**Product:** AC servo motor for a main axis of a heavy industrial robot, with holding brake, absolute encoder and the reducer's input pinion.

**Who needs it**
- Robot builders who need one sealed drive unit per axis, bolted straight to the reducer.
- 3,000 a year. A premium product: reliability comes before price.

**Performance**
- 4.4 kW at 1500 rpm, 28.4 N m continuous, 71.1 N m peak, 3000 rpm top speed.
- Cogging below 0.5 N m peak to peak.
- With power off, holds at least 40 N m. Releases hot and at 10 % undervoltage, on 24 V and at most 1 A.
- Position to 17 bits a turn. Turns are counted through power cuts on the amplifier's battery.

**Loads**
- The reducer has at least two planet gears round the pinion, which balance most of the tooth force. Up to 1470 N across (at the teeth) and 490 N along the axis remain.
- Bearings: 10,000 h at 1500 rpm under that side load.

**Must fit**
- Reducer face: 180 mm square, 114.3 mm pilot bore, four M12 on a 200 mm circle.
- Teeth: 30, module 1.25, straight, 126 to 137 mm ahead of the mounting face.
- Room in the reducer: 55 mm across for the first 60 mm, 44 mm up to the teeth, then 25 mm as far as 220 mm.
- Amplifier: 200 V three-phase, 32.8 A continuous, 84 A peak.
- Harness: MS connectors, sizes 22-22 (power), 20-29 (encoder) and 10SL-3 (brake).

**Size and mass**
- At most 310 mm behind the mounting face, within the 180 mm square. Connectors on one side only, to 230 mm from the axis with the power plug on.
- At most 35 kg.

**Environment**
- 0 to 40 °C, no fan or coolant. IP67 with plugs fitted, apart from the shaft opening, which faces reducer grease.

---

**What the numbers ask for**

4,400 W at 157 rad/s is 28 N m, which must be made continuously without a fan. The peak is two and a half times that. The side load acts in the middle of the teeth, 131.5 mm ahead of the mounting face, so the pinion is a long overhang and decides the front bearing. The 180 mm square fixes the diameter, which leaves only length to trade.

**Permanent magnets, because length is short**

A rotor 100.8 mm across and 90 mm long needs a mean shear of 28.4 / (2 × 0.00072 m³) = 20 kPa at its surface. Permanent magnets can hold that without a fan. An induction machine manages about half, so its stack would be 180 mm and the body 364 mm long, over the 310 mm limit.

Behind the mounting face come flange, frame, brake bracket and encoder, 274 mm in all. Putting the 47 mm brake in front instead would push the front bearing back. Its load would rise from 3.05 to 3.5 kN and its life fall to about 7,800 h, so the brake goes behind.

**Stator and winding**

Twelve slots and eight poles allow one coil per tooth, with short end turns. Each coil has 58 turns of 1.25 mm wire, and four coils in parallel make a phase. Rated current is then 8.2 A a wire, or 6.7 A/mm². A 3.5 mm lane stays open in each slot for the winding needle. A T-shaped wedge later goes into it and parts the two phases.

The 180 laminations of 0.5 mm are stamped, since 540,000 a year pay for a progressive die. Their varnish bonds the stack. I estimate 30 N m at 32.8 A, or about 0.91 N m/A.

Heat is the hard part. Twelve coils of 0.29 Ω hot lose 12 × 8.2² × 0.29 = 235 W. Through about 0.18 m² of housing, at 12 W/m²K, that alone would mean a rise of 109 K. The flange must therefore pass much of the heat into the reducer.

**A frame that holds the stack by shrinkage**

The frame is extruded 6063. A casting with 1° of draft would carry up to 2.8 mm of extra stock along its 161 mm. An extrusion has none, and its screw channels come free. It is bored to 165 mm and shrunk on the stack with 0.25 mm.

Aluminium outgrows steel by 0.0019 mm/K here. With the tolerances at their worst, 0.175 mm at 20 °C becomes 0.027 mm at 98 °C, my estimate for the frame. In a 5.5 mm wall that gives about 0.75 MPa, and at a friction of 0.12 some 330 N m, against 71 N m of peak torque. The worst pair would let go near 112 °C, so the amplifier's overload trip has to act first. But it counts current, and at rated current a reducer that takes no heat would let the frame reach 40 + 109 = 149 °C. A Pt1000 sensor is therefore glued into the frame's bore behind the stack and wired to two free pins of the encoder plug. The controller has to stop the motor when it reads 105 °C, where half the grip at 98 °C is left. If the frame is 3 K hotter over the stack than at the sensor, about 98 N m still hold.

**Rotor without cogging steps**

Sixteen magnets sit in two rows on a steel core. Eight poles and twelve slots cog 24 times a turn, every 15°. Turning one row by 7.5° sets the two rows against each other. A moulded comb between the rows fixes pitch and skew.

An aramid band 0.35 mm thick holds the magnets. At 3000 rpm they pull about 690 N of hoop force through 33 mm² of band, or 21 MPa. The air gap is 0.6 mm.

**Bearings for a long overhang**

The bearings stand 140.5 mm apart, and the load is 151 mm ahead of the front one. The front sees 1470 × (1 + 151/140.5) = 3,050 N and the rear 1,580 N. A 6209 rated at 31.5 kN lasts about 12,000 h at 1500 rpm; a 6206 there would last about 2,900 h. At the rear a 6206 lasts longer than the front bearing.

The front bearing is fixed and takes the 490 N. It sits 0.03 mm tight directly in the flange, because the four centre screws leave only 2.25 mm of wall, too little for a steel liner. A rise of about 35 K uses up that fit, and then only the retainer's clamp keeps the ring from creeping. The rear bearing floats on a wave spring in a steel sleeve shrunk into the bracket, so its play hardly changes with heat.

Flange and bracket have heavy rims and are poured in gravity dies from A356. The thinner end plate, encoder cover and terminal box are pressure die-cast.

**Pinion and shaft end**

At peak torque the teeth carry 71.1 / 0.01875 = 3,800 N, or 1,900 N each on two planets. Over 11 mm of face that is about 345 MPa at the root (form factor 2.5), so the pinion is case-hardened 16MnCr5.

It is warmed onto a 35 mm shaft end with 0.02 mm of interference. About 30 MPa under the 50 mm hub carries some 165 N m at a friction of 0.12. A key backs this up, and a draw bolt through the pinion pulls it against the shoulder. The hub is 28 mm long, and only there and just beyond is the wall thick enough for a keyway.

**Holding brake**

Six springs of about 290 N press an armature on a disc with two linings at 51 mm mean radius. With a friction of 0.3 they hold 2 × 1,740 × 0.3 × 0.051 = 53 N m. A single friction face would give 27 N m and miss the target.

The coil draws 19.5 W, or 0.81 A. The body's 9 mm back offers 2,036 mm² of iron at the inner pole. At 1.6 T that pulls about 2,400 N, enough to lift the springs' 1,740 N across a 0.2 mm gap. Shims set the gap.

**An encoder that ignores the motor's bearings**

At 20 mm radius one count of 17 bits is about 1 µm. A disc fixed to the motor shaft would see the rear bearing's 0.02 mm of play as some 20 counts. The encoder therefore has two small preloaded bearings of its own and rides on the shaft's stub. A flat spring coupling stops its housing from turning, yet follows the shaft. Magnetic latches are to count turns on the battery; the board is still drawn without them and its read head.

**Sealing and wiring**

O-rings close the three spigots, and flat gaskets lie under box, cover, outlet plate and receptacles. Copper washers seal the centre screws, and a double-lip fluororubber seal keeps grease out.

Power leads of 5.3 mm² leave through a grommet into the terminal box. An earth wire runs to a lug on the frame. The encoder wires have a loop, so the cover can be lifted before they are unplugged. The temperature sensor's two leads run past the brake, through a hole each in bracket and end plate. Silicone is to close both holes, but isn't in the model yet. They then take a turn of about 0.25 m round the encoder, so the cover can be laid aside on them. No cable crosses the turning joint.

**Assembly and service**

1. Wind, impregnate and bake the stator, then drop it into the frame at 200 °C. Glue in the temperature sensor once the frame is cool.
2. Wire and seat the terminal box.
3. Band, magnetise and balance the rotor, fit its bearings and join it to the warmed flange.
4. Guide rotor and flange into the stator, then close the rear with the bracket.
5. Build the brake in the bracket; the cover plate goes on last and loads the springs.
6. Fit end plate and encoder, solder the sensor's leads to the encoder receptacle, and fit the covers, then shaft seal and pinion.

The encoder comes out with only its cover off, and its key keeps the commutation angle. Brake shims are reached once encoder, end plate and the brake's cover plate are off. End plate and encoder cover are laid aside together on the sensor's leads, after the silicone in the end plate is cut; only the bracket's removal needs the leads unsoldered. The shaft seal needs the pinion off. The arm must be propped before the brake's cover plate comes off or the motor leaves the reducer, since nothing then holds the axis. The frame, at an estimated 98 °C, carries a hot-surface sign between nameplate and terminal box, and needs time to cool.

**Check against the brief**

Two needs are still missed: IP67, for want of a sealed power plug, and the stop at 105 °C, which isn't secured. The robot builder has to confirm that the harness carries the sensor's two pins and that the controller can read a Pt1000. A test must then show that the stop works, and that the frame over the stack is at most 3 K hotter than at the sensor. Until then the motor can't be released.

- **4.4 kW, 28.4 and 71.1 N m:** to be tested. Estimates are 30 N m at 32.8 A and 73 N m at 84 A. The continuous figure depends on heat flow into the reducer, which must keep the frame below 105 °C. There the housing sheds 65 × 0.18 × 12 = 140 W, so the reducer must take at least 95 W, plus iron and brake losses. The robot builder must be asked whether it can.
- **3000 rpm:** to be tested. Back-EMF is 0.91/√3 × 314 = 165 V warm and about 188 V cold, so little torque is left there on 200 V. How much must first be worked out with the winding's inductance.
- **Cogging:** to be tested.
- **Holding torque:** met by calculation, 53 N m, and 40 N m down to a friction of 0.225. Spline play of 0.23 mm at 24 mm radius still lets the rotor rock by about half a degree. Above 27 N m the armature's 0.6 mm of play at its spacers can add as much again.
- **Brake current:** met, 0.81 A at 20 °C and 0.88 A at 0 °C, against 1 A. **Hot release at low voltage:** to be tested, also with a worn gap.
- **Encoder resolution and turn count:** to be tested, once read head and latches are chosen.
- **Side load and life:** fatigue life met by calculation, about 12,000 h against 10,000 h. Grease life in the hot, sealed front bearing isn't shown; it must be worked out, and a longer-lived grease chosen if it falls short. **Axial load:** met, 490 N against the 6209's static 20.4 kN; a push goes through circlip, front bearing and retainer, a pull into the flange.
- **Reducer and harness interfaces:** met, with a 114.29 mm pilot, four 13.5 mm holes on 200 mm, 30 teeth at 126 to 137 mm, a 50 mm hub, a 40 mm shank and receptacles 22-22, 20-29 and 10SL-3. The bolt ends 196 mm ahead of the face, within 220 mm. **Amplifier:** to be tested, with torque and speed.
- **Length:** met, 274 of 310 mm. **Connector side:** met, 208 of 230 mm with the plug on. **Section:** met, 180 mm.
- **Mass:** met; rated at 31 kg against 35 kg, and the parts add up to about 28 kg.
- **IP67:** missed. The power plug's split shell isn't a watertight class, so a sealed 22-22 plug must replace it before the sealing is tested. **40 °C:** to be tested.
- **Cost:** not costed.

design.py (build123d, millimetres) builds the pieces and their assembly, and ends with product, the parts list, where each made piece names the folder of its shop programs. Its other words: bodies: what moves as one, the first standing still; joins: how the copies of a body hold; joints: a tree, each at 0 in the pose drawn; after: joints that move first; stops: copies that meet at the end of a range; springs: their two ends; cables: drawn only; order: each copy with the way it comes from, and how far; show: about six seconds of the product at work; stands: false if it is held, hung or bolted down; mounted: what a wall, door or bench holds; part_of: the larger machine; in_place: wound, tied or threaded where it sits; carries: the load of its use; yearly: how many are made in a year; spec: the ratings, loads, sizes and flows of such a product; drives: what moves each axis; tolerances: datums, sizes and fits that matter, by piece. Part 1 of 3:

FILE: design.py
"""AC servo motor for a main axis of a heavy robot: 4.4 kW, 1500 rpm, with holding brake, absolute encoder and reducer input pinion."""
import math
from functools import cache

from build123d import *


FACE_Z = 274  # mounting face
FLANGE_T, FRAME_L, BRACKET_L, PLATE_T = 18, 161, 47, 5
FRAME_Z = FACE_Z - FLANGE_T - FRAME_L
PLATE_Z = FRAME_Z - BRACKET_L

# ---- Shared sizes
STOCK, DRAFT, CORE_DRAFT = 0.5, 1, 3  # die castings: machining stock, outer and inner draft in degrees
POUR_STOCK, POUR_DRAFT = 1.2, 2  # flange and bracket have heavy rims and are poured in gravity dies
LEAD_IN, SPIGOT_PLAY, ROOT_R, CAST_R = 0.6, 0.1, 0.5, 1.5
# Flange and bracket carry the bearings, and their spigots sit close in the frame; shrinking it on the stack draws its rear seat in by 0.05
FLANGE_PLAY, BRACKET_PLAY = 0.03, 0.07
EDGE_BREAK = 0.3  # the cut edges of flange, frame and bracket that a hand meets are broken by this
CORD, GLAND_W, GLAND_DEPTH = 2, 2.7, 1.55  # O-rings and their grooves; each ring is stretched 2.4 % onto its root
GASKET_T, GASKET_SET = 1, 0.8  # flat gaskets, free and squeezed
CLEAR = {3: 3.4, 4: 4.5, 5: 5.5, 6: 6.6, 10: 11}
PITCH = {3: 0.5, 4: 0.7, 5: 0.8, 6: 1, 10: 1.5, 12: 1.75}
CAP_HEAD = {3: (5.5, 2.5), 4: (7, 3), 5: (8.5, 4), 6: (10, 5), 10: (16, 8)}  # ISO 4762: head, socket
PAN_HEAD = {3: (5.6, 2.4), 4: (8, 3.1)}  # ISO 7045: head, height
BUTTON_HEAD = {6: (10.5, 3.3, 4)}  # ISO 7380: head, height, socket

# ---- Front flange; its origin is on the mounting face
FLANGE, FLANGE_R, FLANGE_WALL = 180, 25, 6
PILOT_D, PILOT_H = 114.29, 3.2  # 114.3 h6 pilot of the 180 mm servo flange
MOUNT_PCD, MOUNT_D = 200, 13.5
TIE_PCD, TIE_ANGLE, TIE_M, TIE_SINK_D, TIE_SINK = 185, 60, 10, 17, 10.5
DIMPLE_R, DIMPLE_ANGLE, DIMPLE_D, DIMPLE_DEPTH = 103, 37, 5, 2
CENTRE_PCD, CENTRE_M, CENTRE_SINK_D, CENTRE_SINK = 95, 5, 9.5, 6.2
CENTRE_WASHER = (5.2, 9, 1)  # DIN 7603; keeps gearbox grease out of the screws' holes
POCKET_R0, POCKET_R1, POCKET_FROM, POCKET_TO, POCKET_DEPTH = 42, 50, 4, 33, 4.5
EJECTOR_D, EJECTOR_H, EJECTOR_ANGLE = 5, 0.3, 20  # ejector pad on each pocket's floor
RING_GROOVE_R, RING_GROOVE_W, RING_GROOVE_DEPTH = 54.5, 2, 3
SEALANT_D0, SEALANT_D1, SEALANT_T = 125, 154, 0.2
SPIGOT_L, HOLLOW_R, BOSS_R, RIB_T = 8, 78, 48, 4  # back of the flange
CORNER_POCKET = [(67.5, 56, -2.5), (77, 56.5, -2.5), (85.5, 52, -2.5), (85.5, 20, -2)]
SEAL, SEAL_Z, SEAL_LIP_D = (42, 62, 7), -3.8, 58  # DIN 3760 shaft seal
SEAL_LEAD, LAND_Z = (1.75, 3.3), -6  # its land is a step under the bearing's journal, with a lead-in of 28 degrees
FRONT_BEARING, FRONT_BEARING_Z, ABUTMENT_D = (45, 85, 19), -29, 76  # 6209
RETAINER_D, RETAINER_T = 106, 5
BOSS_Z = FRONT_BEARING_Z + 0.15  # the bearing stands proud of its boss, so that the retainer clamps it
JOURNAL_TIGHT, HOUSING_TIGHT = 0.01, 0.03  # k5 journals; the front bearing has an N7 seat in the aluminium

# ---- Frame; its origin is on its rear end
RING_R, RAW_BORE, STATOR_SEAT, REAR_SEAT = 88, 160, 165, 163
PANEL_Y, PANEL_W, CHANNEL_Y = 89, 59, 85.5
BLOCK_Y, BLOCK_X0, BLOCK_X1, DUCT_D = 89.5, 33, 56, 10
FLUTE_X, FLUTE_PITCH, FLUTE_W, FLUTE_DEPTH, FLUTES = 36.5, 4, 1.6, 1, 5
TIE_THREAD = 26
LABEL_W, LABEL_H, LABEL_T, LABEL_Z = 26, 36, 0.5, 205
SIGN_D, SIGN_T, SIGN_Z = 29, 0.2, 167  # hot-surface sign: circle through its corners, thickness, level
SENSOR, SENSOR_ANGLE, SENSOR_Z = (2, 4, 10), 292, 116  # Pt1000 on the frame's bore, behind the stack
SENSOR_HOLE_R, SENSOR_TURN_R, SENSOR_HOLE_D = 75, 46, 3.2  # its leads pass the bracket at the first radius, and end plate and encoder at the second
OUTLET_Z, OUTLET_D = 123, 25
EARTH_X, EARTH_Z, EARTH_M = 4, 142, 4
SEAT_M, SEAT_THREAD = 3, 7.1
GROMMET_T, GROMMET_L, BRAKE_GROMMET_L = 1.5, 9.5, 11.5  # sleeves that line the leads' outlets

POWER_Z = 128
BOX_W, BOX_TOP, BOX_BOTTOM, BOX_H, BOX_WALL = 46, 25, 23, 29.5, 3
FOOT_L, FOOT_T, FOOT_X, BOX_CORE_D = 10, 6, 16, 4.5
BOND_WASHER, BOND_SPOT_D = (3.2, 6, 0.4), 7  # DIN 6798 A on bare spot faces: the screws earth box and receptacle to the frame
BOX_GASKET_T, BOX_GASKET_SET = 1.5, 1.2
# MIL-DTL-5015 box receptacles: flange, hole pitch, thread, barrel length, back diameter, back length
POWER_SHELL = (41.3, 31.75, 34.9, 19, 31.8, 8)
ENCODER_SHELL = (38.1, 29.4, 31.75, 19, 28.6, 10)
BRAKE_SHELL = (25.4, 18.3, 15.9, 14.3, 15.9, 6)
SHELL_T, SHELL_PLAY, CUP_L = 3, 1.2, 4
NUT_D, NUT_L, NUT_GAP, ELBOW_D, ELBOW_R, ELBOW_NECK = 40.5, 28, 5, 37, 21, 12  # MS3108B right-angle plug
ELBOW_SEAM = 0.5  # where its two half shells meet

POWER_PIN_D, SIGNAL_PIN_D, TAPE_TURNS, TAPE_T = 3.6, 1.6, 5, 1
LUG_T, LUG_BARREL, LUG_TURN = 0.8, (5.2, 6, 12), 45  # earth lug: thickness; diameter, start and end of its barrel; its turn on the screw
EARTH_WASHER = (4.3, 8, 0.5)  # DIN 6798 A; its teeth bite through the paint
LUG_SEAT_Y = PANEL_Y + EARTH_WASHER[2]

# ---- Stator of 12 slots for 8 poles. With the magnets at 100 C it gives 30 N m at 32.8 A and 73 N m at 84 A;
# cold, its back-EMF at 3000 rpm is 188 V
STACK_Z, LAMINATION_T, LAMINATIONS = 138, 0.5, 180
STACK_L = LAMINATIONS * LAMINATION_T
STATOR_SHRINK = 0.25  # the aluminium frame outgrows the stack by 0.0019 a kelvin: 0.06 of grip is left at 120 C
STATOR_D = STATOR_SEAT + STATOR_SHRINK
STATOR_BORE, SLOTS, TOOTH_W = 102, 12, 15
SLOT_R0, SLOT_R1, SLOT_MOUTH, SLOT_CORNER, TIP_CORNER, NOTCH_R, NOTCHES = 53.5, 74, 4, 1, 0.8, 2, 6
HALF_SLOT = 180 / SLOTS
LINER_T, LINER_CUFF, LINER_MOUTH = 0.5, 2.5, 4.6  # the liner's lips fold in behind the tooth tips, 3.7 under the wedge
LINER_L = STACK_L + 2 * LINER_CUFF
INSULATOR_D, INSULATOR_T, INSULATOR_H, INSULATOR_WALL_R, POST_X, POST_W, POST_H = 160, 4, 14, 76.5, 53.4, 12, 10
SADDLE_R = 1.5  # the wire turns over this edge of the end insulator
WEDGE_R, WEDGE_T, WEDGE_W, SEPARATOR_T, SEPARATOR_R = SLOT_R0 + LINER_T + 0.05, 1.2, 12, 1.5, SLOT_R1 - LINER_T - 0.2
WEDGE_L = STACK_L + 2 * INSULATOR_H  # its web parts the two phases of a slot, to beyond their end turns
NEEDLE_LANE = 3.5  # stays free between the two coils of a slot, for a needle 3 wide
COIL_X0, COIL_X1, COIL_X2, COIL_BACK = 55, 71.3, 73, 3  # along the tooth: front, thickest place, back; build at the back
RESIN_R0, RESIN_R1 = 56, 75.5

# ---- Rotor
CORE_D, CORE_BORE, CORE_STEP_D, RING_T = 88, 48, 66, 4
POLES, MAGNET_ROWS, MAGNET_T, MAGNET_EDGE, MAGNET_ARC, SKEW = 8, 2, 6, 3.5, 41, 7.5
BAND_D, BOND, SHRINK = 100.8, 0.05, 0.05
MAGNET_R, MAGNET_L = CORE_D / 2 + MAGNET_T, STACK_L / MAGNET_ROWS
COMB_R, COMB_T, FINGER_T, FINGER_L, FINGER_PLAY = MAGNET_R - 0.5, 1.5, 1.8, 8, 0.1  # the comb between the rows sets pole pitch and skew
MAGNET_Z, MAGNETS_L = STACK_Z - COMB_T / 2, STACK_L + COMB_T
BALANCE_PCD, BALANCE_D, BALANCE_HOLES = 82, 4, 8
REAR_BEARING, REAR_BEARING_Z, WAVE_H = (30, 62, 16), 106, 3  # 6206 on a wave spring
# It floats in a steel sleeve, which stays tight in the bracket to 120 C; shrinking in closes the sleeve's play to about 0.02
SLEEVE_SEAT, SLEEVE_SHRINK, FLOAT_PLAY = 68, 0.09, 0.05
SLEEVE_NOSE_D, SLEEVE_NOSE_L = 67.6, 8  # its leading end is turned clear, where the bracket's stiff wall would pinch it onto the bearing

# ---- Pinion and draw bolt; the pinion's origin is on the shaft's shoulder
SHOULDER_H, SHAFT_END, SHAFT_D = 7, 79, 35  # standard shaft end above the mounting face
PINION_L, HUB_D, HUB_L, TAPER_D, TAPER_END, SHANK_START = 130, 50, 28, 45, 42, 44.5
MODULE, TEETH, TOOTH_L, HOB_D, BACKLASH = 1.25, 30, 11, 46, 0.08
PINION_D = MODULE * (TEETH + 2)
HOB_X = PINION_D / 2 - 2.25 * MODULE + HOB_D / 2
TOOTH_RING = (PINION_D - 0.6, PINION_L - TOOTH_L - 1.5, 1)  # fine groove where the working teeth end: root, lower edge, width
PINION_TIGHT = 0.02  # warmed on, the fit alone carries 300 N m, so the key does not fret
PINION_BORE, PINION_BORE_L, PINION_HOLE = SHAFT_D - PINION_TIGHT, SHAFT_END - SHOULDER_H + 3, 13
KEY, KEY_DEPTH, KEY_RISE, KEY_Z = (10, 8, 28), 5, 3.3, 23  # DIN 6885 key
# Grooves in the pinion's bore, where broach and grinding wheel run out: diameter, lower edge, width
CHIP_ROOM, BORE_RELIEF = (43.4, 31, 3), (35.6, PINION_BORE_L - 3, 3)
BOLT_M, BOLT_L, BOLT_THREAD, SHAFT_THREAD = 12, 80, 30, 25
COLLAR_D, COLLAR_H, STEM_D, STEM_TOP = 17, 13, 11, 58
STEM_GROOVE = (10.2, STEM_TOP - 5, 1)  # root, lower edge, width
SOCKET_AF, SOCKET_DEPTH = 6, 6
WASHER_D, WASHER_T = 19, 1  # DIN 988, hardened

# ---- Rear bracket, with its origin on its joint with the frame
CUP_R, PLATE_SEAT, PLATE_SEAT_L = 80, 162, 8
WALL_Z, BRAKE_SEAT_Z, BRAKE_SEAT_H, REAR_BOSS_R, REAR_HOLE_D, PAD_R, PAD_Z = 9, 3, 2, 39.5, 36, 6, 13
TIE_BOSS_R, TIE_BOSS_L = 9.5, BRACKET_L - TIE_SINK  # the screws' heads stay clear of the end plate's rim
LUG_X, LUG_Y, LUG_W, LUG_M, LUG_THREAD = 37.5, 80, 17, 6, 14
BRAKE_SEAT_Y, BRAKE_SEAT_W, BRAKE_SEAT_STOCK, BRAKE_Z, BRAKE_OUTLET_D = 89, 50, 2.8, 67, 20
OUTLET_PLATE, OUTLET_PLATE_T, OUTLET_SCREWS = (42, 36), 5, (32, 27)

# ---- Spring-applied brake, with the body's origin on its pole face: 6 x 290 N on two linings hold 53 N m at their least
# static friction of 0.3, and 43 N m down to 0.25; the hot coil, at a tenth under its voltage, releases it until wear opens the air gap to 0.32
BRAKE_D, BRAKE_BORE, BRAKE_H, AIR_GAP = 144, 44, 24, 0.2
POLE_Z = FRAME_Z + BRAKE_SEAT_Z - BRAKE_H
COIL_R0, COIL_R1, COIL_DEPTH, POTTING = 36, 54.5, 15, 0.5
BRAKE_PCD, BRAKE_M, BRAKE_SINK_D, BRAKE_SINK, BRAKE_THREAD = 126, 6, 11, 8, 15
SPACER_ANGLE, FIXING_ANGLE, SPRING_ANGLE, LEAD_ANGLE, LEAD_SLOT = 0, 60, 30, 255, (6, 7)
SPRINGS, SPRING_D, SPRING_WIRE, SPRING_COILS, SPRING_FREE, SPRING_POCKET_D, SPRING_POCKET = 6, 13, 2.5, 4.5, 24, 14, 20
ARMATURE_T, ARMATURE_BORE, COVER_PLATE_T, COVER_PLATE_BORE, KEY_NOTCH = 9.7, 42, 4.7, 60, 12
DISC_D, DISC_T, LINING_BORE, LINING_T = 112, 3, 92, 1.5
SPACER_D, SPACER_PLAY = 10, 0.6
SHIM_BORE, SHIM_D, SHIM_T = 6.1, 12, 0.5  # DIN 988; chosen from 0.1 to 1 to set the air gap
SPACER_L = AIR_GAP + ARMATURE_T + DISC_T + 2 * LINING_T - SHIM_T
ARMATURE_Z = POLE_Z - AIR_GAP - ARMATURE_T
DISC_Z = ARMATURE_Z - LINING_T - DISC_T
COVER_PLATE_Z = POLE_Z - SPACER_L - SHIM_T - COVER_PLATE_T
SPLINE_MODULE, SPLINE_TEETH, SPLINE_L, SPLINE_PLAY = 2, 24, 9, 0.15
BRAKE_HUB_Z, BRAKE_HUB_L, BRAKE_HUB_D, BRAKE_SHAFT_D = 54, 26, 40, 25
BRAKE_KEY, BRAKE_KEY_DEPTH, BRAKE_KEY_Z = (8, 7, 20), 4, 68  # DIN 6885
FRONT_CLIP, REAR_CLIP = (42.5, 4.7, 1.75, 6.7, 2.5), (23.9, 3, 1.2, 4.4, 2)  # DIN 471: groove, width, thickness, lug, hole

# ---- End plate, encoder and cover
PLATE_R, PLATE_SPIGOT_L, PLATE_HOLLOW_R = 86.5, 7, 76.5
DUST_SEAL, DUST_BOSS_R, DUST_BOSS_H, DUST_LIP_D = (20, 30, 5), 19.5, 2, 23
STUB_D, STUB_Z, STUB_L, STUB_M, STUB_THREAD = 10, 43.5, 11, 4, 11
STUB_KEY, STUB_KEY_DEPTH, STUB_KEY_RISE, STUB_KEY_Z = (3, 3, 7), 1.8, 1.4, 37.5  # DIN 6885; keeps the commutation zero through a repair
# The encoder is a unit on two bearings of its own. It rides on the stub, and a flat spring coupling keeps its housing from turning
CODE_BEARING, CODE_BEARING_Z, CODE_WAVE_H = (17, 26, 5), 28, 3  # 6803 pair
CODE_CLIP = (16.2, 1.65, 1, 2)  # snap ring in a DIN 471 groove: groove, width, thickness, slit; it has no lugs, and bears on the inner ring alone
CODE_BEARING_LEVELS = [CODE_BEARING_Z, CODE_BEARING_Z + CODE_BEARING[2] + CODE_WAVE_H]
CODE_BEARING_TOP = CODE_BEARING_LEVELS[1] + CODE_BEARING[2]
CASE_Z, CASE_R, CASE_T, CASE_BOSS_R, CASE_LIP_D, CASE_LIP_T, CASE_PLAY = 36, 40, 3, 16, 23, 1.5, 0.02
CODE_Z, CODE_D, CODE_BORE, CODE_T, CODE_PLAY = 22, 50, 28, 2, 0.04
CODE_SHOULDER_D, CODE_FLANGE_D, CODE_FLANGE_T, CODE_MAGNET_BORE, CODE_MAGNET_D = 19, 34, 2, 16, 24
BOARD_Z, BOARD_D, BOARD_T, BOARD_HOLE, BOARD_PCD, BOARD_ANGLE, BOARD_M, BOARD_POST_R, BOARD_THREAD = CODE_Z - 2.9, 80, 1.6, 12, 68, 90, 3, 4.5, 9
DOWEL_D, DOWEL_L, DOWEL_PCD, DOWEL_ANGLE, DOWEL_PLAY, DOWEL_POST_R = 3, 8, 70, 60, 0.05, 4  # ISO 2338; they set the read head on its track
COUPLING_Z, COUPLING_T, COUPLING_R0, COUPLING_R1, COUPLING_M, COUPLING_THREAD = 39.2, 0.3, 18, 27, 3, 7.5
ARM_Y, ARM_W, ARM_ROOT, ARM_ROOT_W, EYE_R, PLATE_EYE, CASE_EYE = 31, 2, -10, 6, 4, 33, 16
HEADER_Y, HEADER_PINS, HEADER_PITCH, HEADER_H = 26, 7, 2, 8.6
COVER_R, COVER_WALL, COVER_RIM_R, COVER_RIM_T, COVER_PCD, COVER_M, COVER_EAR_R, COVER_THREAD = 55, 3, 59, 5, 121, 4, 6, 8
COVER_GASKET_T, COVER_GASKET_SET = 2, 1.6  # between two faces as cast
COVER_H = PLATE_Z - PLATE_T - COVER_GASKET_SET
ENCODER_Y, ENCODER_Z, LOBE_W, LOBE_WALL, LOBE_THREAD = 68, 21, 44, 7.5, 5.8  # the receptacle's screws end in the wall


def polar(r, angle):
    return r * math.cos(math.radians(angle)), r * math.sin(math.radians(angle))


def circle_of(pcd, count, start=0):
    return [polar(pcd / 2, start + k * 360 / count) for k in range(count)]


def corners(w, h):
    return [(sx * w / 2, sy * h / 2) for sx, sy in ((1, 1), (-1, 1), (-1, -1), (1, -1))]


def lean(height, angle=DRAFT):
    return height * math.tan(math.radians(angle))


def slot_half(u):
    """Half the width of a stator slot, at u from the axis."""
    return lean(u, HALF_SLOT) - TOOTH_W / 2 / math.cos(math.radians(HALF_SLOT))


MOUNT_HOLES, TIE_HOLES = circle_of(MOUNT_PCD, 4, 45), circle_of(TIE_PCD, 4, TIE_ANGLE)
CENTRE_HOLES, DIMPLES = circle_of(CENTRE_PCD, 4, 45), circle_of(2 * DIMPLE_R, 4, DIMPLE_ANGLE)
LUG_HOLES = [(LUG_X, -LUG_Y), (LUG_Y, LUG_X), (-LUG_X, LUG_Y), (-LUG_Y, -LUG_X)]
SPACER_HOLES, FIXING_HOLES = circle_of(BRAKE_PCD, 3, SPACER_ANGLE), circle_of(BRAKE_PCD, 3, FIXING_ANGLE)
SPRING_HOLES = circle_of(BRAKE_PCD, SPRINGS, SPRING_ANGLE)
BOARD_HOLES, COVER_HOLES = circle_of(BOARD_PCD, 3, BOARD_ANGLE), circle_of(COVER_PCD, 4, 45)
DOWEL_HOLES = circle_of(DOWEL_PCD, 2, DOWEL_ANGLE)
PLATE_EYES, CASE_EYES = [(PLATE_EYE, side * ARM_Y) for side in (1, -1)], [(side * ARM_Y, CASE_EYE) for side in (1, -1)]
POWER_HOLES, ENCODER_HOLES, BRAKE_HOLES = (corners(s[1], s[1]) for s in (POWER_SHELL, ENCODER_SHELL, BRAKE_SHELL))
FOOT_HOLES = [(x, -BOX_BOTTOM - FOOT_L / 2) for x in (-FOOT_X, FOOT_X)]
OUTLET_HOLES, SOCKET = corners(*OUTLET_SCREWS), circle_of((SOCKET_AF + 0.1) / math.cos(math.radians(30)), 6)
POWER_PINS, BRAKE_PINS = corners(11, 11), circle_of(6, 3, 90)
ENCODER_PINS = circle_of(19, 11, 90) + circle_of(9.6, 5, 90) + [(0, 0)]
SLOT = [(STATOR_BORE / 2 - 2, -SLOT_MOUTH / 2), (SLOT_R0, -SLOT_MOUTH / 2, -0.5), (SLOT_R0, -slot_half(SLOT_R0), -TIP_CORNER), (SLOT_R1, -slot_half(SLOT_R1), -SLOT_CORNER)]
SLOT += [(u, -v, *edge) for u, v, *edge in reversed(SLOT)]

# ---- Turned contours as (radius, z); a third number is a chamfer, or with a minus sign a radius
FLANGE_REACH = math.ceil(FLANGE / 2 * math.sqrt(2) - FLANGE_R * (math.sqrt(2) - 1) + 1)
FLANGE_SPIGOT_R, FLANGE_BACK = (STATOR_SEAT - FLANGE_PLAY) / 2, -FLANGE_T - SPIGOT_L
BEARING_TOP = FRONT_BEARING_Z + FRONT_BEARING[2]
LIP_Z = BEARING_TOP + 1.5
FLANGE_FRONT = [(SEAL[1] / 2 - 3, PILOT_H), (PILOT_D / 2, PILOT_H, 0.5), (PILOT_D / 2, 0, -ROOT_R), (FLANGE_REACH, 0)]
FLANGE_SEAL_BORE = [(SEAL[1] / 2 + LEAD_IN, PILOT_H), (SEAL[1] / 2, PILOT_H - 2 * LEAD_IN), (SEAL[1] / 2, SEAL_Z, -ROOT_R), (SEAL_LIP_D / 2 - 1, SEAL_Z)]
FLANGE_REAR = [(HOLLOW_R - 1, FLANGE_BACK), (FLANGE_SPIGOT_R, FLANGE_BACK, LEAD_IN), (FLANGE_SPIGOT_R, -FLANGE_T, -ROOT_R), (FLANGE_REACH, -FLANGE_T)]
FRONT_SEAT_R = (FRONT_BEARING[1] - HOUSING_TIGHT) / 2
FLANGE_BEARING_BORE = [(RETAINER_D / 2 + 2, BOSS_Z), (FRONT_SEAT_R, BOSS_Z, LEAD_IN), (FRONT_SEAT_R, BEARING_TOP, -ROOT_R), (ABUTMENT_D / 2 - 1, BEARING_TOP)]
FLANGE_GLAND_Z, BRACKET_GLAND_Z, PLATE_GLAND_Z = -FLANGE_T - 4.4, 4.6, 3.8

FRAME_BORE = [(STATOR_SEAT / 2 + LEAD_IN, FRAME_L), (STATOR_SEAT / 2, FRAME_L - 1.6), (STATOR_SEAT / 2, STACK_Z - FRAME_Z), (REAR_SEAT / 2, STACK_Z - FRAME_Z), (REAR_SEAT / 2, 1.6), (REAR_SEAT / 2 + LEAD_IN, 0)]

BRACKET_REACH, BRACKET_SPIGOT_R = TIE_PCD / 2 + TIE_BOSS_R + 1, (REAR_SEAT - BRACKET_PLAY) / 2
REAR_FLOOR, REAR_BOSS_TOP = REAR_BEARING_Z - WAVE_H - FRAME_Z, REAR_BEARING_Z + REAR_BEARING[2] + 1 - FRAME_Z
BRACKET_FRONT = [(BRACKET_SPIGOT_R - LEAD_IN - 0.5, WALL_Z + 0.5), (BRACKET_SPIGOT_R, WALL_Z - LEAD_IN), (BRACKET_SPIGOT_R, 0, -ROOT_R), (BRACKET_REACH, 0)]
FLOAT_R, SLEEVE_R, SLEEVE_L = (REAR_BEARING[1] + FLOAT_PLAY) / 2, (SLEEVE_SEAT + SLEEVE_SHRINK) / 2, REAR_BOSS_TOP - REAR_FLOOR
SLEEVE_OUTSIDE = [(SLEEVE_NOSE_D / 2, 0, LEAD_IN), (SLEEVE_NOSE_D / 2, SLEEVE_NOSE_L - LEAD_IN), (SLEEVE_R, SLEEVE_NOSE_L), (SLEEVE_R, SLEEVE_L)]
BRACKET_BEARING_BORE = [(SLEEVE_SEAT / 2 + LEAD_IN, REAR_BOSS_TOP), (SLEEVE_SEAT / 2, REAR_BOSS_TOP - LEAD_IN), (SLEEVE_SEAT / 2, REAR_FLOOR, -ROOT_R), (REAR_HOLE_D / 2 - 1, REAR_FLOOR)]
BRACKET_PLATE_BORE = [(PLATE_SEAT / 2 + LEAD_IN, -BRACKET_L), (PLATE_SEAT / 2, 1.6 - BRACKET_L), (PLATE_SEAT / 2, PLATE_SEAT_L - BRACKET_L), (CUP_R - 1, PLATE_SEAT_L + 3.5 - BRACKET_L)]
BRACKET_BRAKE_BORE = [(BRAKE_D / 2 + 1, BRAKE_SEAT_Z - BRAKE_SEAT_H - 0.5), (BRAKE_D / 2, BRAKE_SEAT_Z - BRAKE_SEAT_H + 0.5), (BRAKE_D / 2, BRAKE_SEAT_Z, -ROOT_R), (REAR_HOLE_D / 2 - 1, BRAKE_SEAT_Z)]

PLATE_REACH, PLATE_SPIGOT_R = math.ceil(math.hypot(LUG_X + LUG_W / 2, LUG_Y + LUG_W / 2)), (PLATE_SEAT - SPIGOT_PLAY) / 2
DUST_SEAL_Z = DUST_BOSS_H - DUST_SEAL[2]
PLATE_FRONT = [(PLATE_SPIGOT_R - LEAD_IN - 0.5, PLATE_SPIGOT_L + 0.5), (PLATE_SPIGOT_R, PLATE_SPIGOT_L - LEAD_IN), (PLATE_SPIGOT_R, 0, -ROOT_R), (PLATE_REACH, 0)]
PLATE_SEAL_BORE = [(DUST_SEAL[1] / 2 + LEAD_IN, DUST_BOSS_H), (DUST_SEAL[1] / 2, DUST_BOSS_H - LEAD_IN), (DUST_SEAL[1] / 2, DUST_SEAL_Z, -ROOT_R), (DUST_LIP_D / 2 - 1, DUST_SEAL_Z)]
PLATE_PAD_Z = COUPLING_Z + COUPLING_T - PLATE_Z

# The encoder housing's origin is on its floor's outer face
CASE_TOP, CASE_SEAT_Z, CASE_PAD_Z, CASE_POST_Z = (z - CASE_Z for z in (CODE_BEARING_TOP, CODE_BEARING_Z, COUPLING_Z, BOARD_Z))
CASE_SEAT_R, DOWEL_DEPTH, REAM_ROOM = (CODE_BEARING[1] + CASE_PLAY) / 2, DOWEL_L - BOARD_T + 0.6, 0.6
CASE_BORE = [(CASE_SEAT_R + 0.3, CASE_TOP), (CASE_SEAT_R, CASE_TOP - 0.3), (CASE_SEAT_R, CASE_SEAT_Z, -0.25), (CASE_LIP_D / 2 - 1, CASE_SEAT_Z)]

# The shaft's origin is level with the mounting face. Its steps, from the pinion end: diameter, lower end
CORE_Z, CORE_L = MAGNET_Z - RING_T, MAGNETS_L + 2 * RING_T
SHAFT_STEPS = [
    (SHAFT_D, SHOULDER_H),
    (SEAL[0], LAND_Z),
    (FRONT_BEARING[0] + JOURNAL_TIGHT, FRONT_BEARING_Z),
    (54, CORE_Z + CORE_L - FACE_Z),
    (CORE_BORE + SHRINK, CORE_Z - FACE_Z),
    (37, REAR_BEARING_Z + REAR_BEARING[2] - FACE_Z),
    (REAR_BEARING[0] + JOURNAL_TIGHT, REAR_BEARING_Z - 2 - FACE_Z),
    (28, BRAKE_HUB_Z + BRAKE_HUB_L - FACE_Z),
    (BRAKE_SHAFT_D, BRAKE_HUB_Z - 3 - FACE_Z),
    (DUST_SEAL[0], STUB_Z - FACE_Z),
    (STUB_D, STUB_Z - STUB_L - FACE_Z),
]
SHAFT_TOPS = [SHAFT_END] + [z for _, z in SHAFT_STEPS[:-1]]
SHAFT_TAIL, RELIEF_W, RELIEF_DEPTH = SHAFT_STEPS[-1][1], 2, 0.3
LAND_STEP, COLLAR_STEP = 1, 3
GROUND_STEPS = (0, 1, 2, 4, 6, 8, 9, 10)  # pinion seat, seal land, front journal, core seat, rear journal, hub seat, dust seal land, encoder stub
# Grooves: root diameter, lower edge, width. A grinding relief at each ground shoulder, then the two circlips
SHAFT_RELIEFS = [(round(SHAFT_STEPS[k][0]) - 2 * RELIEF_DEPTH, SHAFT_STEPS[k][1] if k < COLLAR_STEP else SHAFT_TOPS[k] - RELIEF_W, RELIEF_W) for k in GROUND_STEPS]
CLIP_GROOVES = [(FRONT_CLIP[0], BEARING_TOP, FRONT_CLIP[2] + 0.1), (REAR_CLIP[0], BRAKE_HUB_Z - FACE_Z - REAR_CLIP[2] - 0.1, REAR_CLIP[2] + 0.1)]
SHAFT_CORNERS = [[(d / 2, top, 0.5) if k <= COLLAR_STEP else (d / 2, top), (d / 2, low, 0.5) if k >= COLLAR_STEP else (d / 2, low)] for k, ((d, low), top) in enumerate(zip(SHAFT_STEPS, SHAFT_TOPS))]
SHAFT_CORNERS[LAND_STEP] = [(SEAL[0] / 2 - SEAL_LEAD[0], SHOULDER_H), (SEAL[0] / 2, SHOULDER_H - SEAL_LEAD[1]), (SEAL[0] / 2, LAND_Z)]
FRONT_CENTRE_D, REAR_CENTRE_D = 15, 6  # 60 degree centres

PINION_OUTSIDE = [(HUB_D / 2, 0, 1), (HUB_D / 2, HUB_L), (TAPER_D / 2, TAPER_END), (PINION_D / 2, SHANK_START), (PINION_D / 2, PINION_L, 0.5)]
PINION_INSIDE = [(PINION_BORE / 2, 0, LEAD_IN), (PINION_BORE / 2, PINION_BORE_L), (PINION_HOLE / 2, PINION_BORE_L)]
BOLT_HEAD = [(STEM_D / 2, STEM_TOP, 0.8), (STEM_D / 2, COLLAR_H, -0.8), (COLLAR_D / 2, COLLAR_H, 1)]
BOLT_SHANK = [(BOLT_M / 2, -BOLT_L, 1.3), (BOLT_M / 2, 0, -ROOT_R), (COLLAR_D / 2, 0, 0.3)]
CORE_STEP_R = CORE_STEP_D / 2 - BOND
CORE_OUTSIDE = [(CORE_STEP_R, 0, 0.5), (CORE_STEP_R, RING_T, -ROOT_R), (CORE_D / 2, RING_T, 0.3), (CORE_D / 2, CORE_L - RING_T, 0.3), (CORE_STEP_R, CORE_L - RING_T, -ROOT_R), (CORE_STEP_R, CORE_L, 0.5)]
BRAKE_HUB_BORE = BRAKE_SHAFT_D + 0.02
BRAKE_HUB_OUTSIDE = [(SPLINE_MODULE * (SPLINE_TEETH + 2) / 2, 0, 0.5), (SPLINE_MODULE * (SPLINE_TEETH + 2) / 2, SPLINE_L, 0.5), (BRAKE_HUB_D / 2, SPLINE_L, -0.8), (BRAKE_HUB_D / 2, BRAKE_HUB_L, 0.5)]
CODE_HUB_L, CODE_HUB_BORE, CODE_HUB_DEPTH = STUB_Z - CODE_Z, STUB_D + 0.02, STUB_L + 1.5
CODE_JOURNAL_R, CODE_SHOULDER_Z, CODE_RECESS_R = (CODE_BEARING[0] + JOURNAL_TIGHT) / 2, CODE_BEARING_Z - CODE_Z, CODE_MAGNET_D / 2 + BOND
CODE_CLIP_GROOVE = (CODE_CLIP[0], CODE_BEARING_TOP - CODE_Z, CODE_CLIP[2] + 0.1)
CODE_CHIP_ROOM = (STUB_D + 2 * STUB_KEY_RISE + 0.4, CODE_HUB_L - CODE_HUB_DEPTH, 2.5)
CODE_HUB_OUTSIDE = [(CODE_BORE / 2, 0, 0.3), (CODE_BORE / 2, CODE_T), (CODE_FLANGE_D / 2, CODE_T, 0.3), (CODE_FLANGE_D / 2, CODE_T + CODE_FLANGE_T, 0.3), (CODE_SHOULDER_D / 2, CODE_T + CODE_FLANGE_T, -0.8),
                    (CODE_SHOULDER_D / 2, CODE_SHOULDER_Z), (CODE_JOURNAL_R, CODE_SHOULDER_Z, -0.25), (CODE_JOURNAL_R, CODE_HUB_L, 0.3)]


# ---- Sketches that several pieces share
def shape(points, plane=Plane.XY):
    """A closed outline through corners; a third number is a chamfer, or with a minus sign a radius."""
    with BuildSketch(plane) as s:
        Polygon(*[p[:2] for p in points], align=None)
        for x, y, edge in [p for p in points if len(p) > 2]:
            corner = s.vertices().sort_by_distance((x, y, 0))[0]
            chamfer(corner, edge) if edge > 0 else fillet(corner, -edge)
    return s.sketch


def section(points):
    return shape(points, Plane.XZ)


def beyond(contour, z):
    """The stock between a turned contour and the level z."""
    return section([*contour, (contour[-1][0], z), (contour[0][0], z)])


def within(contour):
    """The stock between a bored contour and the axis."""
    return section([(0, contour[0][1]), *contour, (0, contour[-1][1])])


def band(d0, d1, z0, z1, edge=0):
    return section([(r, z, edge) if edge else (r, z) for r, z in ((d0 / 2, z0), (d1 / 2, z0), (d1 / 2, z1), (d0 / 2, z1))])


def gland(spigot_r, z):
    return band(2 * (spigot_r - GLAND_DEPTH), 2 * spigot_r + 1, z - GLAND_W / 2, z + GLAND_W / 2)


def drafted(outline, z, height, angle):
    """Prisms that stand on the level z, or with a negative height hang from it, and narrow by their draft."""
    way, prisms = (0, 0, math.copysign(1, height)), []
    for face in outline.faces():
        with BuildPart() as p:
            extrude(Pos(0, 0, z) * face, amount=abs(height), dir=way)
            draft([f for f in p.faces() if abs(f.normal_at().Z) < 0.5], Plane((0, 0, z), z_dir=way), angle)
        prisms.append(p.part)
    return prisms


def bore_holes(places, d, depth, z, down=True, point=118):
    """Drilled holes, d across and depth deep below (or above) the level z, ending in the drill's point."""
    way, tip = -1 if down else 1, d / 2 / math.tan(math.radians(point / 2))
    with BuildPart() as hole:
        revolve(section([(0, z), (d / 2, z), (d / 2, z + way * depth), (0, z + way * (depth + tip))]), Axis.Z)
    return [Pos(x, y) * hole.part for x, y in places]


def tooth_gap(module, teeth, backlash, root=1.25, tip=1.2):
    """One gap between involute teeth of 20 degrees, on +X; root and tip are its reach in modules."""
    pitch_r = module * teeth / 2
    base_r, root_r, tip_r = pitch_r * math.cos(math.radians(20)), pitch_r - root * module, pitch_r + tip * module
    involute = lambda r: math.tan(a := math.acos(min(base_r / r, 1))) - a
    half = lambda r: math.degrees((math.pi * module / 2 + backlash) / (2 * pitch_r) + involute(r) - involute(pitch_r))
    low = max(base_r, root_r)
    flank = lambda side: [polar(r, side * half(r)) for r in (low, (low + tip_r) / 2, tip_r)]
    with BuildSketch() as s:
        with BuildLine():
            for side in (1, -1):
                ThreePointArc(*flank(side))
                if low > root_r:
                    Line(polar(root_r, side * half(low)), flank(side)[0])
            Line(polar(root_r, half(low)), polar(root_r, -half(low)))
            Line(flank(1)[2], flank(-1)[2])
        make_face()
    return s.sketch


def stator_slots():
    with BuildSketch() as slot:
        add(shape(SLOT))
    with BuildSketch() as s:
        with PolarLocations(0, SLOTS):
            add(slot.sketch)
    return s.sketch


def cover_outline(r, lobe_w, lobe_y, ears=False):
    with BuildSketch() as s:
        Circle(r)
        with Locations((0, -lobe_y / 2)):
            RectangleRounded(lobe_w, lobe_y, 2.5)
        if ears:
            with Locations(*COVER_HOLES):
                Circle(COVER_EAR_R)
        fillet([v for v in s.vertices() if abs(math.hypot(v.X, v.Y) - r) < 0.01 and abs(v.Y) > 1], 2)
    return s.sketch


# ---- Housing
def pocket_outline(start, end):
    with BuildSketch() as s:
        with BuildLine():
            for r in (POCKET_R0, POCKET_R1):
                CenterArc((0, 0), r, start, end - start)
            for angle in (start, end):
                Line(polar(POCKET_R0, angle), polar(POCKET_R1, angle))
        make_face()
        fillet(s.vertices(), 2)
    return s.sketch


@cache
def cast_flange():
    top, back, boss = PILOT_H + POUR_STOCK, FLANGE_BACK - POUR_STOCK, BOSS_Z - POUR_STOCK
    seal_r, bearing_r = SEAL[1] / 2 - POUR_STOCK, FRONT_BEARING[1] / 2 - POUR_STOCK
    with BuildPart() as p:
        with BuildSketch(mode=Mode.PRIVATE) as plate:
            RectangleRounded(FLANGE, FLANGE, FLANGE_R)
        add(drafted(plate.sketch, POUR_STOCK, -FLANGE_T - 2 * POUR_STOCK, POUR_DRAFT))
        # Pilot in front, spigot behind
        revolve(section([(0, top), (PILOT_D / 2 + POUR_STOCK, top), (PILOT_D / 2 + POUR_STOCK + 0.2, POUR_STOCK, -CAST_R), (PILOT_D / 2 + 4, POUR_STOCK), (0, 0)]), Axis.Z)
        revolve(section([(0, back), (FLANGE_SPIGOT_R + POUR_STOCK, back), (FLANGE_SPIGOT_R + POUR_STOCK + 0.3, -FLANGE_T - POUR_STOCK), (0, -FLANGE_T - POUR_STOCK)]), Axis.Z)
        # Hollow back with bearing boss, screw bosses and ribs
        revolve(section([(0, -FLANGE_WALL), (HOLLOW_R - 1, -FLANGE_WALL, -2), (HOLLOW_R, back), (0, back)]), Axis.Z, mode=Mode.SUBTRACT)
        revolve(section([(0, 1 - FLANGE_WALL), (BOSS_R + 4, -FLANGE_WALL), (BOSS_R + 1, -FLANGE_WALL, -2), (BOSS_R, boss), (0, boss)]), Axis.Z)
        with Locations(*[(x, y, boss) for x, y in CENTRE_HOLES]):
            Cone(5.5, 6.5, -boss - FLANGE_WALL + 1, align=(Align.CENTER, Align.CENTER, Align.MIN))
        with BuildSketch(mode=Mode.PRIVATE) as ribs:
            with PolarLocations((BOSS_R + HOLLOW_R) / 2, 8, 22.5):
                Rectangle(HOLLOW_R - BOSS_R + 4, RIB_T + 1)
        add(drafted(ribs.sketch, 1 - FLANGE_WALL, FLANGE_WALL - FLANGE_T, CORE_DRAFT))
        # A lightening pocket behind each corner
        with PolarLocations(0, 4):
            add(drafted(shape(CORNER_POCKET), -FLANGE_T - POUR_STOCK, FLANGE_T - FLANGE_WALL, CORE_DRAFT), mode=Mode.SUBTRACT)
        # Cored seal and bearing seats
        revolve(within([(seal_r, top), (seal_r - 0.4, SEAL_Z + POUR_STOCK), (SEAL_LIP_D / 2, SEAL_Z + POUR_STOCK), (SEAL_LIP_D / 2 - 0.15, LIP_Z), (ABUTMENT_D / 2 - 0.2, LIP_Z, -CAST_R),
                        (ABUTMENT_D / 2, BEARING_TOP - POUR_STOCK), (bearing_r - 0.6, BEARING_TOP - POUR_STOCK, -CAST_R), (bearing_r, boss)]), Axis.Z, mode=Mode.SUBTRACT)
        # Eight pockets in the centre face
        for start, end in ((POCKET_FROM, POCKET_TO), (-POCKET_TO, -POCKET_FROM)):
            with PolarLocations(0, 4):
                add(drafted(pocket_outline(start, end), top, -POCKET_DEPTH - POUR_STOCK, 10), mode=Mode.SUBTRACT)
        with Locations(*[(x, y, PILOT_H - POCKET_DEPTH) for side in (1, -1) for x, y in circle_of(POCKET_R0 + POCKET_R1, 4, side * EJECTOR_ANGLE)]):
            Cone(EJECTOR_D / 2, EJECTOR_D / 2 - 0.1, EJECTOR_H, align=(Align.CENTER, Align.CENTER, Align.MIN))
        # Cored holes, drilled to size afterwards
        through = -FLANGE_T - POUR_STOCK
        with BuildPart(mode=Mode.PRIVATE) as mount_pin:
            revolve(within([(MOUNT_D / 2 - POUR_STOCK, POUR_STOCK), (MOUNT_D / 2 - POUR_STOCK - 0.8, through)]), Axis.Z)
        with BuildPart(mode=Mode.PRIVATE) as tie_pin:
            revolve(within([(TIE_SINK_D / 2 - POUR_STOCK, POUR_STOCK), (TIE_SINK_D / 2 - POUR_STOCK - 0.6, POUR_STOCK - TIE_SINK), (CLEAR[TIE_M] / 2 - POUR_STOCK, POUR_STOCK - TIE_SINK), (CLEAR[TIE_M] / 2 - POUR_STOCK - 0.5, through)]), Axis.Z)
        with Locations(*MOUNT_HOLES):
            add(mount_pin.part, mode=Mode.SUBTRACT)
        with Locations(*TIE_HOLES):
            add(tie_pin.part, mode=Mode.SUBTRACT)
    return p.part


def make_front_flange():
    with BuildPart() as p:
        add(cast_flange())
        for stock in (beyond(FLANGE_FRONT, PILOT_H + 2), within(FLANGE_SEAL_BORE), beyond(FLANGE_REAR, FLANGE_BACK - 2), beyond(FLANGE_BEARING_BORE, BOSS_Z - 2), gland(FLANGE_SPIGOT_R, FLANGE_GLAND_Z)):
            revolve(stock, Axis.Z, mode=Mode.SUBTRACT)
        revolve(band(2 * RING_GROOVE_R - RING_GROOVE_W, 2 * RING_GROOVE_R + RING_GROOVE_W, PILOT_H - RING_GROOVE_DEPTH, PILOT_H), Axis.Z, mode=Mode.SUBTRACT)
        with Locations(*MOUNT_HOLES):
            Hole(MOUNT_D / 2)
        with Locations(*TIE_HOLES):
            CounterBoreHole(CLEAR[TIE_M] / 2, TIE_SINK_D / 2, TIE_SINK)
        with Locations(*[(x, y, PILOT_H) for x, y in CENTRE_HOLES]):
            CounterBoreHole(CLEAR[CENTRE_M] / 2, CENTRE_SINK_D / 2, CENTRE_SINK)
        add(bore_holes(DIMPLES, DIMPLE_D, DIMPLE_DEPTH, 0, point=140), mode=Mode.SUBTRACT)
    return p.part


@cache
def frame_profile():
    """The extrusion: a ring with four flat sides, each between a fluted screw block and a fluted duct block."""
    with BuildSketch() as side:
        add(shape([(-BLOCK_X1, -60), (-BLOCK_X1, -BLOCK_Y, -8), (-BLOCK_X0, -BLOCK_Y, -0.6), (-BLOCK_X0, -CHANNEL_Y, -1), (-PANEL_W / 2, -CHANNEL_Y, -1), (-PANEL_W / 2, -PANEL_Y, -0.6),
                   (PANEL_W / 2, -PANEL_Y, -0.6), (PANEL_W / 2, -CHANNEL_Y, -1), (BLOCK_X0, -CHANNEL_Y, -1), (BLOCK_X0, -BLOCK_Y, -0.6), (BLOCK_X1, -BLOCK_Y, -1.5), (BLOCK_X1, -60)]))
        with Locations(*[(way * (FLUTE_X + k * FLUTE_PITCH), -BLOCK_Y) for way, count in ((1, FLUTES), (-1, FLUTES - 2)) for k in range(count)]):
            SlotOverall(2 * FLUTE_DEPTH, FLUTE_W, rotation=90, mode=Mode.SUBTRACT)
    with BuildSketch() as s:
        Circle(RING_R)
        with PolarLocations(0, 4):
            add(side.sketch)
        fillet([v for v in s.vertices() if abs(math.hypot(v.X, v.Y) - RING_R) < 0.01], 2)
        Circle(RAW_BORE / 2, mode=Mode.SUBTRACT)
        with Locations(*TIE_HOLES):
            Circle((TIE_M - PITCH[TIE_M]) / 2, mode=Mode.SUBTRACT)
        with Locations(*[(-x, y) for x, y in TIE_HOLES]):
            Circle(DUCT_D / 2, mode=Mode.SUBTRACT)
    return s.sketch


def on_side(y, z, x=0):
    """A place on the connector side: its z points outward, its y toward the flange."""
    return Location((x, -y, z), (90, 0, 0))


def make_frame():
    seat = on_side(PANEL_Y, POWER_Z - FRAME_Z)
    with BuildPart() as p:
        extrude(frame_profile(), amount=FRAME_L, dir=(0, 0, 1))
        revolve(within(FRAME_BORE), Axis.Z, mode=Mode.SUBTRACT)
        with Locations(*[(x, y, z) for x, y in TIE_HOLES for z in (0, FRAME_L)]):
            Cylinder(TIE_M / 2, 2 * TIE_THREAD, mode=Mode.SUBTRACT)
        with Locations(on_side(PANEL_Y, OUTLET_Z - FRAME_Z)):
            Hole(OUTLET_D / 2, 15)
        with Locations(on_side(PANEL_Y, EARTH_Z - FRAME_Z, EARTH_X)):
            Hole(EARTH_M / 2, 15)
        with Locations(*[seat * Pos(x, y) for x, y in POWER_HOLES + FOOT_HOLES]):
            Hole(SEAT_M / 2, SEAT_THREAD)
    return p.part


def lugged(r, seat_y=0):
    """The outline that bracket and end plate share."""
    with BuildSketch() as s:
        Circle(r)
        with PolarLocations(0, 4), Locations((LUG_X, -LUG_Y + LUG_W / 2)):
            RectangleRounded(LUG_W - 2 * (RING_R - r), 2 * (LUG_W - RING_R + r), 3)
        if seat_y:
            with Locations((0, -seat_y / 2)):
                RectangleRounded(BRAKE_SEAT_W, seat_y, 3)
        fillet([v for v in s.vertices() if abs(math.hypot(v.X, v.Y) - r) < 0.01 and abs(v.Y) > 1], 0.8)
    return s.sketch

@cache
def cast_bracket():
    rear, seat, bearing_r = -BRACKET_L - POUR_STOCK, BRAKE_SEAT_Z - POUR_STOCK, SLEEVE_SEAT / 2 - POUR_STOCK
    with BuildPart() as p:
        # The cup, with lugs for the end plate's screws and the seat of the brake outlet
        add(drafted(lugged(RING_R, BRAKE_SEAT_Y + BRAKE_SEAT_STOCK), POUR_STOCK, rear - POUR_STOCK, POUR_DRAFT))
        # Reliefs for the heads of the tie screws, then their bosses
        with Locations((0, 0, rear)), PolarLocations(TIE_PCD / 2, 4, TIE_ANGLE):
            Cone(TIE_SINK_D / 2 + 0.6, TIE_SINK_D / 2 + 0.1, BRACKET_L - TIE_BOSS_L, align=(Align.CENTER, Align.CENTER, Align.MIN), mode=Mode.SUBTRACT)
        with BuildSketch(mode=Mode.PRIVATE) as bosses:
            with PolarLocations(TIE_PCD / 2 - 4, 4, TIE_ANGLE):
                SlotCenterToCenter(8, 2 * TIE_BOSS_R)
        add(drafted(bosses.sketch, POUR_STOCK, -TIE_BOSS_L - 2 * POUR_STOCK, POUR_DRAFT))
        # Spigot, wall and bearing boss, with pads and ribs for the brake's screws
        revolve(within([(BRACKET_SPIGOT_R, 0), (BRACKET_SPIGOT_R + 4, POUR_STOCK), (BRACKET_SPIGOT_R + POUR_STOCK + 0.3, POUR_STOCK, -CAST_R), (BRACKET_SPIGOT_R + POUR_STOCK, WALL_Z), (REAR_BOSS_R + 0.6, WALL_Z, -2), (REAR_BOSS_R, REAR_BOSS_TOP)]), Axis.Z)
        with Locations(*[(x, y, WALL_Z) for x, y in FIXING_HOLES]):
            Cone(PAD_R + 0.5, PAD_R, PAD_Z - WALL_Z, align=(Align.CENTER, Align.CENTER, Align.MIN))
        with BuildSketch(Plane.XY.offset(WALL_Z)):
            with PolarLocations((REAR_BOSS_R + CUP_R - 6) / 2, 6, SPRING_ANGLE):
                Rectangle(CUP_R - REAR_BOSS_R - 2, RIB_T)
        extrude(amount=PAD_Z - WALL_Z, taper=2 * CORE_DRAFT)
        # Bearing seat, shaft hole and the room for the brake
        step = BRAKE_SEAT_Z - BRAKE_SEAT_H
        revolve(within([(bearing_r, REAR_BOSS_TOP), (bearing_r - 0.6, REAR_FLOOR + POUR_STOCK, -CAST_R), (REAR_HOLE_D / 2 + 0.4, REAR_FLOOR + POUR_STOCK), (REAR_HOLE_D / 2, seat), (BRAKE_D / 2 - POUR_STOCK - 0.1, seat),
                        (BRAKE_D / 2 - POUR_STOCK, step), (CUP_R - 3, step, -1.5), (CUP_R - 2.6, -4), (CUP_R - 1.6, -7), (PLATE_SEAT / 2 - POUR_STOCK, rear)]), Axis.Z, mode=Mode.SUBTRACT)
        with Locations(*[(x, y, POUR_STOCK) for x, y in TIE_HOLES]):
            Cone(CLEAR[TIE_M] / 2 - POUR_STOCK - 1, CLEAR[TIE_M] / 2 - POUR_STOCK, TIE_BOSS_L + 2 * POUR_STOCK, align=(Align.CENTER, Align.CENTER, Align.MAX), mode=Mode.SUBTRACT)
    return p.part


def make_rear_bracket():
    seat = on_side(BRAKE_SEAT_Y, BRAKE_Z - FRAME_Z)
    with BuildPart() as p:
        add(cast_bracket())
        for stock in (section([*BRACKET_FRONT, (BRACKET_REACH, WALL_Z + 0.5)]), within(BRACKET_BEARING_BORE), gland(BRACKET_SPIGOT_R, BRACKET_GLAND_Z),
                      band(0, 2 * BRACKET_REACH, -BRACKET_L - 2, -BRACKET_L), within(BRACKET_PLATE_BORE), within(BRACKET_BRAKE_BORE)):
            revolve(stock, Axis.Z, mode=Mode.SUBTRACT)
        with Locations(*[Location((x, y, -BRACKET_L), (180, 0, 0)) for x, y in TIE_HOLES]):
            CounterBoreHole(CLEAR[TIE_M] / 2, TIE_SINK_D / 2, BRACKET_L - TIE_BOSS_L)
        add(bore_holes(LUG_HOLES, LUG_M, LUG_THREAD, -BRACKET_L, down=False, point=140), mode=Mode.SUBTRACT)
        with Locations(*FIXING_HOLES):
            Hole(BRAKE_M / 2)
        with Locations(polar(SENSOR_HOLE_R, SENSOR_ANGLE)):
            Hole(SENSOR_HOLE_D / 2)
        with Locations(seat):
            Box(BRAKE_SEAT_W + 2, 2 * BRACKET_L, BRAKE_SEAT_STOCK + 1, align=(Align.CENTER, Align.CENTER, Align.MIN), mode=Mode.SUBTRACT)
            Hole(BRAKE_OUTLET_D / 2, 12)
        with Locations(*[seat * Pos(x, y) for x, y in OUTLET_HOLES]):
            Hole(SEAT_M / 2, SEAT_THREAD)
    return p.part


def make_bearing_sleeve():
    with BuildPart() as p:
        revolve(section([(FLOAT_R, 0), *SLEEVE_OUTSIDE, (FLOAT_R, SLEEVE_L, LEAD_IN)]), Axis.Z)
    return p.part


@cache
def cast_end_plate():
    """Closes the brake's room and carries the encoder"""
    seal_r = DUST_SEAL[1] / 2 - STOCK
    with BuildPart() as p:
        add(drafted(lugged(PLATE_R), STOCK, -PLATE_T - STOCK, 2 * DRAFT))
        revolve(section([(PLATE_HOLLOW_R - 1.6, STOCK), (PLATE_HOLLOW_R - 0.4, STOCK + 1.2), (PLATE_HOLLOW_R, PLATE_SPIGOT_L), (PLATE_SPIGOT_R + STOCK, PLATE_SPIGOT_L), (PLATE_SPIGOT_R + STOCK + 0.3, STOCK, -0.8), (PLATE_SPIGOT_R + 2, STOCK), (PLATE_SPIGOT_R, 0)]), Axis.Z)
        revolve(within([(DUST_BOSS_R + 1, STOCK), (DUST_BOSS_R, DUST_BOSS_H)]), Axis.Z)
        revolve(within([(seal_r, DUST_BOSS_H), (seal_r - 0.3, DUST_SEAL_Z + STOCK, -0.8), (DUST_LIP_D / 2 + 0.3, DUST_SEAL_Z + STOCK), (DUST_LIP_D / 2, -PLATE_T)]), Axis.Z, mode=Mode.SUBTRACT)
        with Locations(*[(x, y, STOCK) for x, y in COVER_HOLES]):
            Cone(5, 4.2, COVER_THREAD + 1.2 - PLATE_T, align=(Align.CENTER, Align.CENTER, Align.MIN))
        with Locations(*[(x, y, -PLATE_T) for x, y in PLATE_EYES]):
            Cone(EYE_R - 0.2, EYE_R + 0.3, STOCK - PLATE_PAD_Z - PLATE_T, align=(Align.CENTER, Align.CENTER, Align.MAX))
    return p.part


def make_end_plate():
    with BuildPart() as p:
        add(cast_end_plate())
        for stock in (section([*PLATE_FRONT, (PLATE_REACH, PLATE_SPIGOT_L + 0.5)]), within(PLATE_SEAL_BORE), gland(PLATE_SPIGOT_R, PLATE_GLAND_Z), band(0, 2 * COVER_R, PLATE_PAD_Z - 1, PLATE_PAD_Z)):
            revolve(stock, Axis.Z, mode=Mode.SUBTRACT)
        with Locations(*LUG_HOLES):
            Hole(CLEAR[LUG_M] / 2)
        with Locations(polar(SENSOR_TURN_R, SENSOR_ANGLE)):
            Hole(SENSOR_HOLE_D / 2)
        add(bore_holes(COVER_HOLES, COVER_M, COVER_THREAD, -PLATE_T, down=False, point=140), mode=Mode.SUBTRACT)
        add(bore_holes(PLATE_EYES, COUPLING_M, COUPLING_THREAD, PLATE_PAD_Z, down=False, point=140), mode=Mode.SUBTRACT)
    return p.part


@cache
def cast_cover():
    """The encoder cover, from its mouth down"""
    lobe_y = ENCODER_Y + 1.2
    with BuildPart() as p:
        add(drafted(cover_outline(COVER_R, LOBE_W, lobe_y), 0, -COVER_H, DRAFT))
        fillet(p.edges().group_by(Axis.Z)[0], 1.5)
        add(drafted(cover_outline(COVER_RIM_R, LOBE_W + 6, lobe_y + 0.3, ears=True), 0, -COVER_RIM_T, CORE_DRAFT))
        with BuildPart(mode=Mode.SUBTRACT) as room:
            add(drafted(cover_outline(COVER_R - COVER_WALL, LOBE_W - 2 * COVER_WALL, ENCODER_Y - LOBE_WALL + STOCK), 0, COVER_WALL - COVER_H, 1.5 * DRAFT))
            fillet(room.edges().group_by(Axis.Z)[0], 1)
    return p.part


def make_encoder_cover():
    seat = on_side(ENCODER_Y, ENCODER_Z - COVER_H)
    with BuildPart() as p:
        add(cast_cover())
        with Locations(*COVER_HOLES):
            Hole(CLEAR[COVER_M] / 2)
        with Locations(seat):
            Box(2 * LOBE_W, 2 * COVER_H, 3, align=(Align.CENTER, Align.CENTER, Align.MIN), mode=Mode.SUBTRACT)
            Hole((ENCODER_SHELL[4] + SHELL_PLAY) / 2, LOBE_WALL + 2)
        with Locations(*[seat * Pos(x, y) for x, y in ENCODER_HOLES]):
            Hole(SEAT_M / 2, LOBE_THREAD)
    return p.part


def box_room():
    with BuildSketch() as s:
        with Locations((0, (BOX_TOP - BOX_BOTTOM) / 2)):
            Rectangle(BOX_W - 2 * BOX_WALL, BOX_TOP + BOX_BOTTOM - 2 * BOX_WALL)
        with Locations(*[(x + math.copysign(4, x), y + math.copysign(4, y)) for x, y in POWER_HOLES]):
            RectangleRounded(15, 15, 3.5, mode=Mode.SUBTRACT)
        fillet([v for v in s.vertices() if abs(v.X) > BOX_W / 2 - BOX_WALL - 0.1 or abs(v.Y) > BOX_BOTTOM - BOX_WALL - 0.1], 1.5)
    return s.sketch
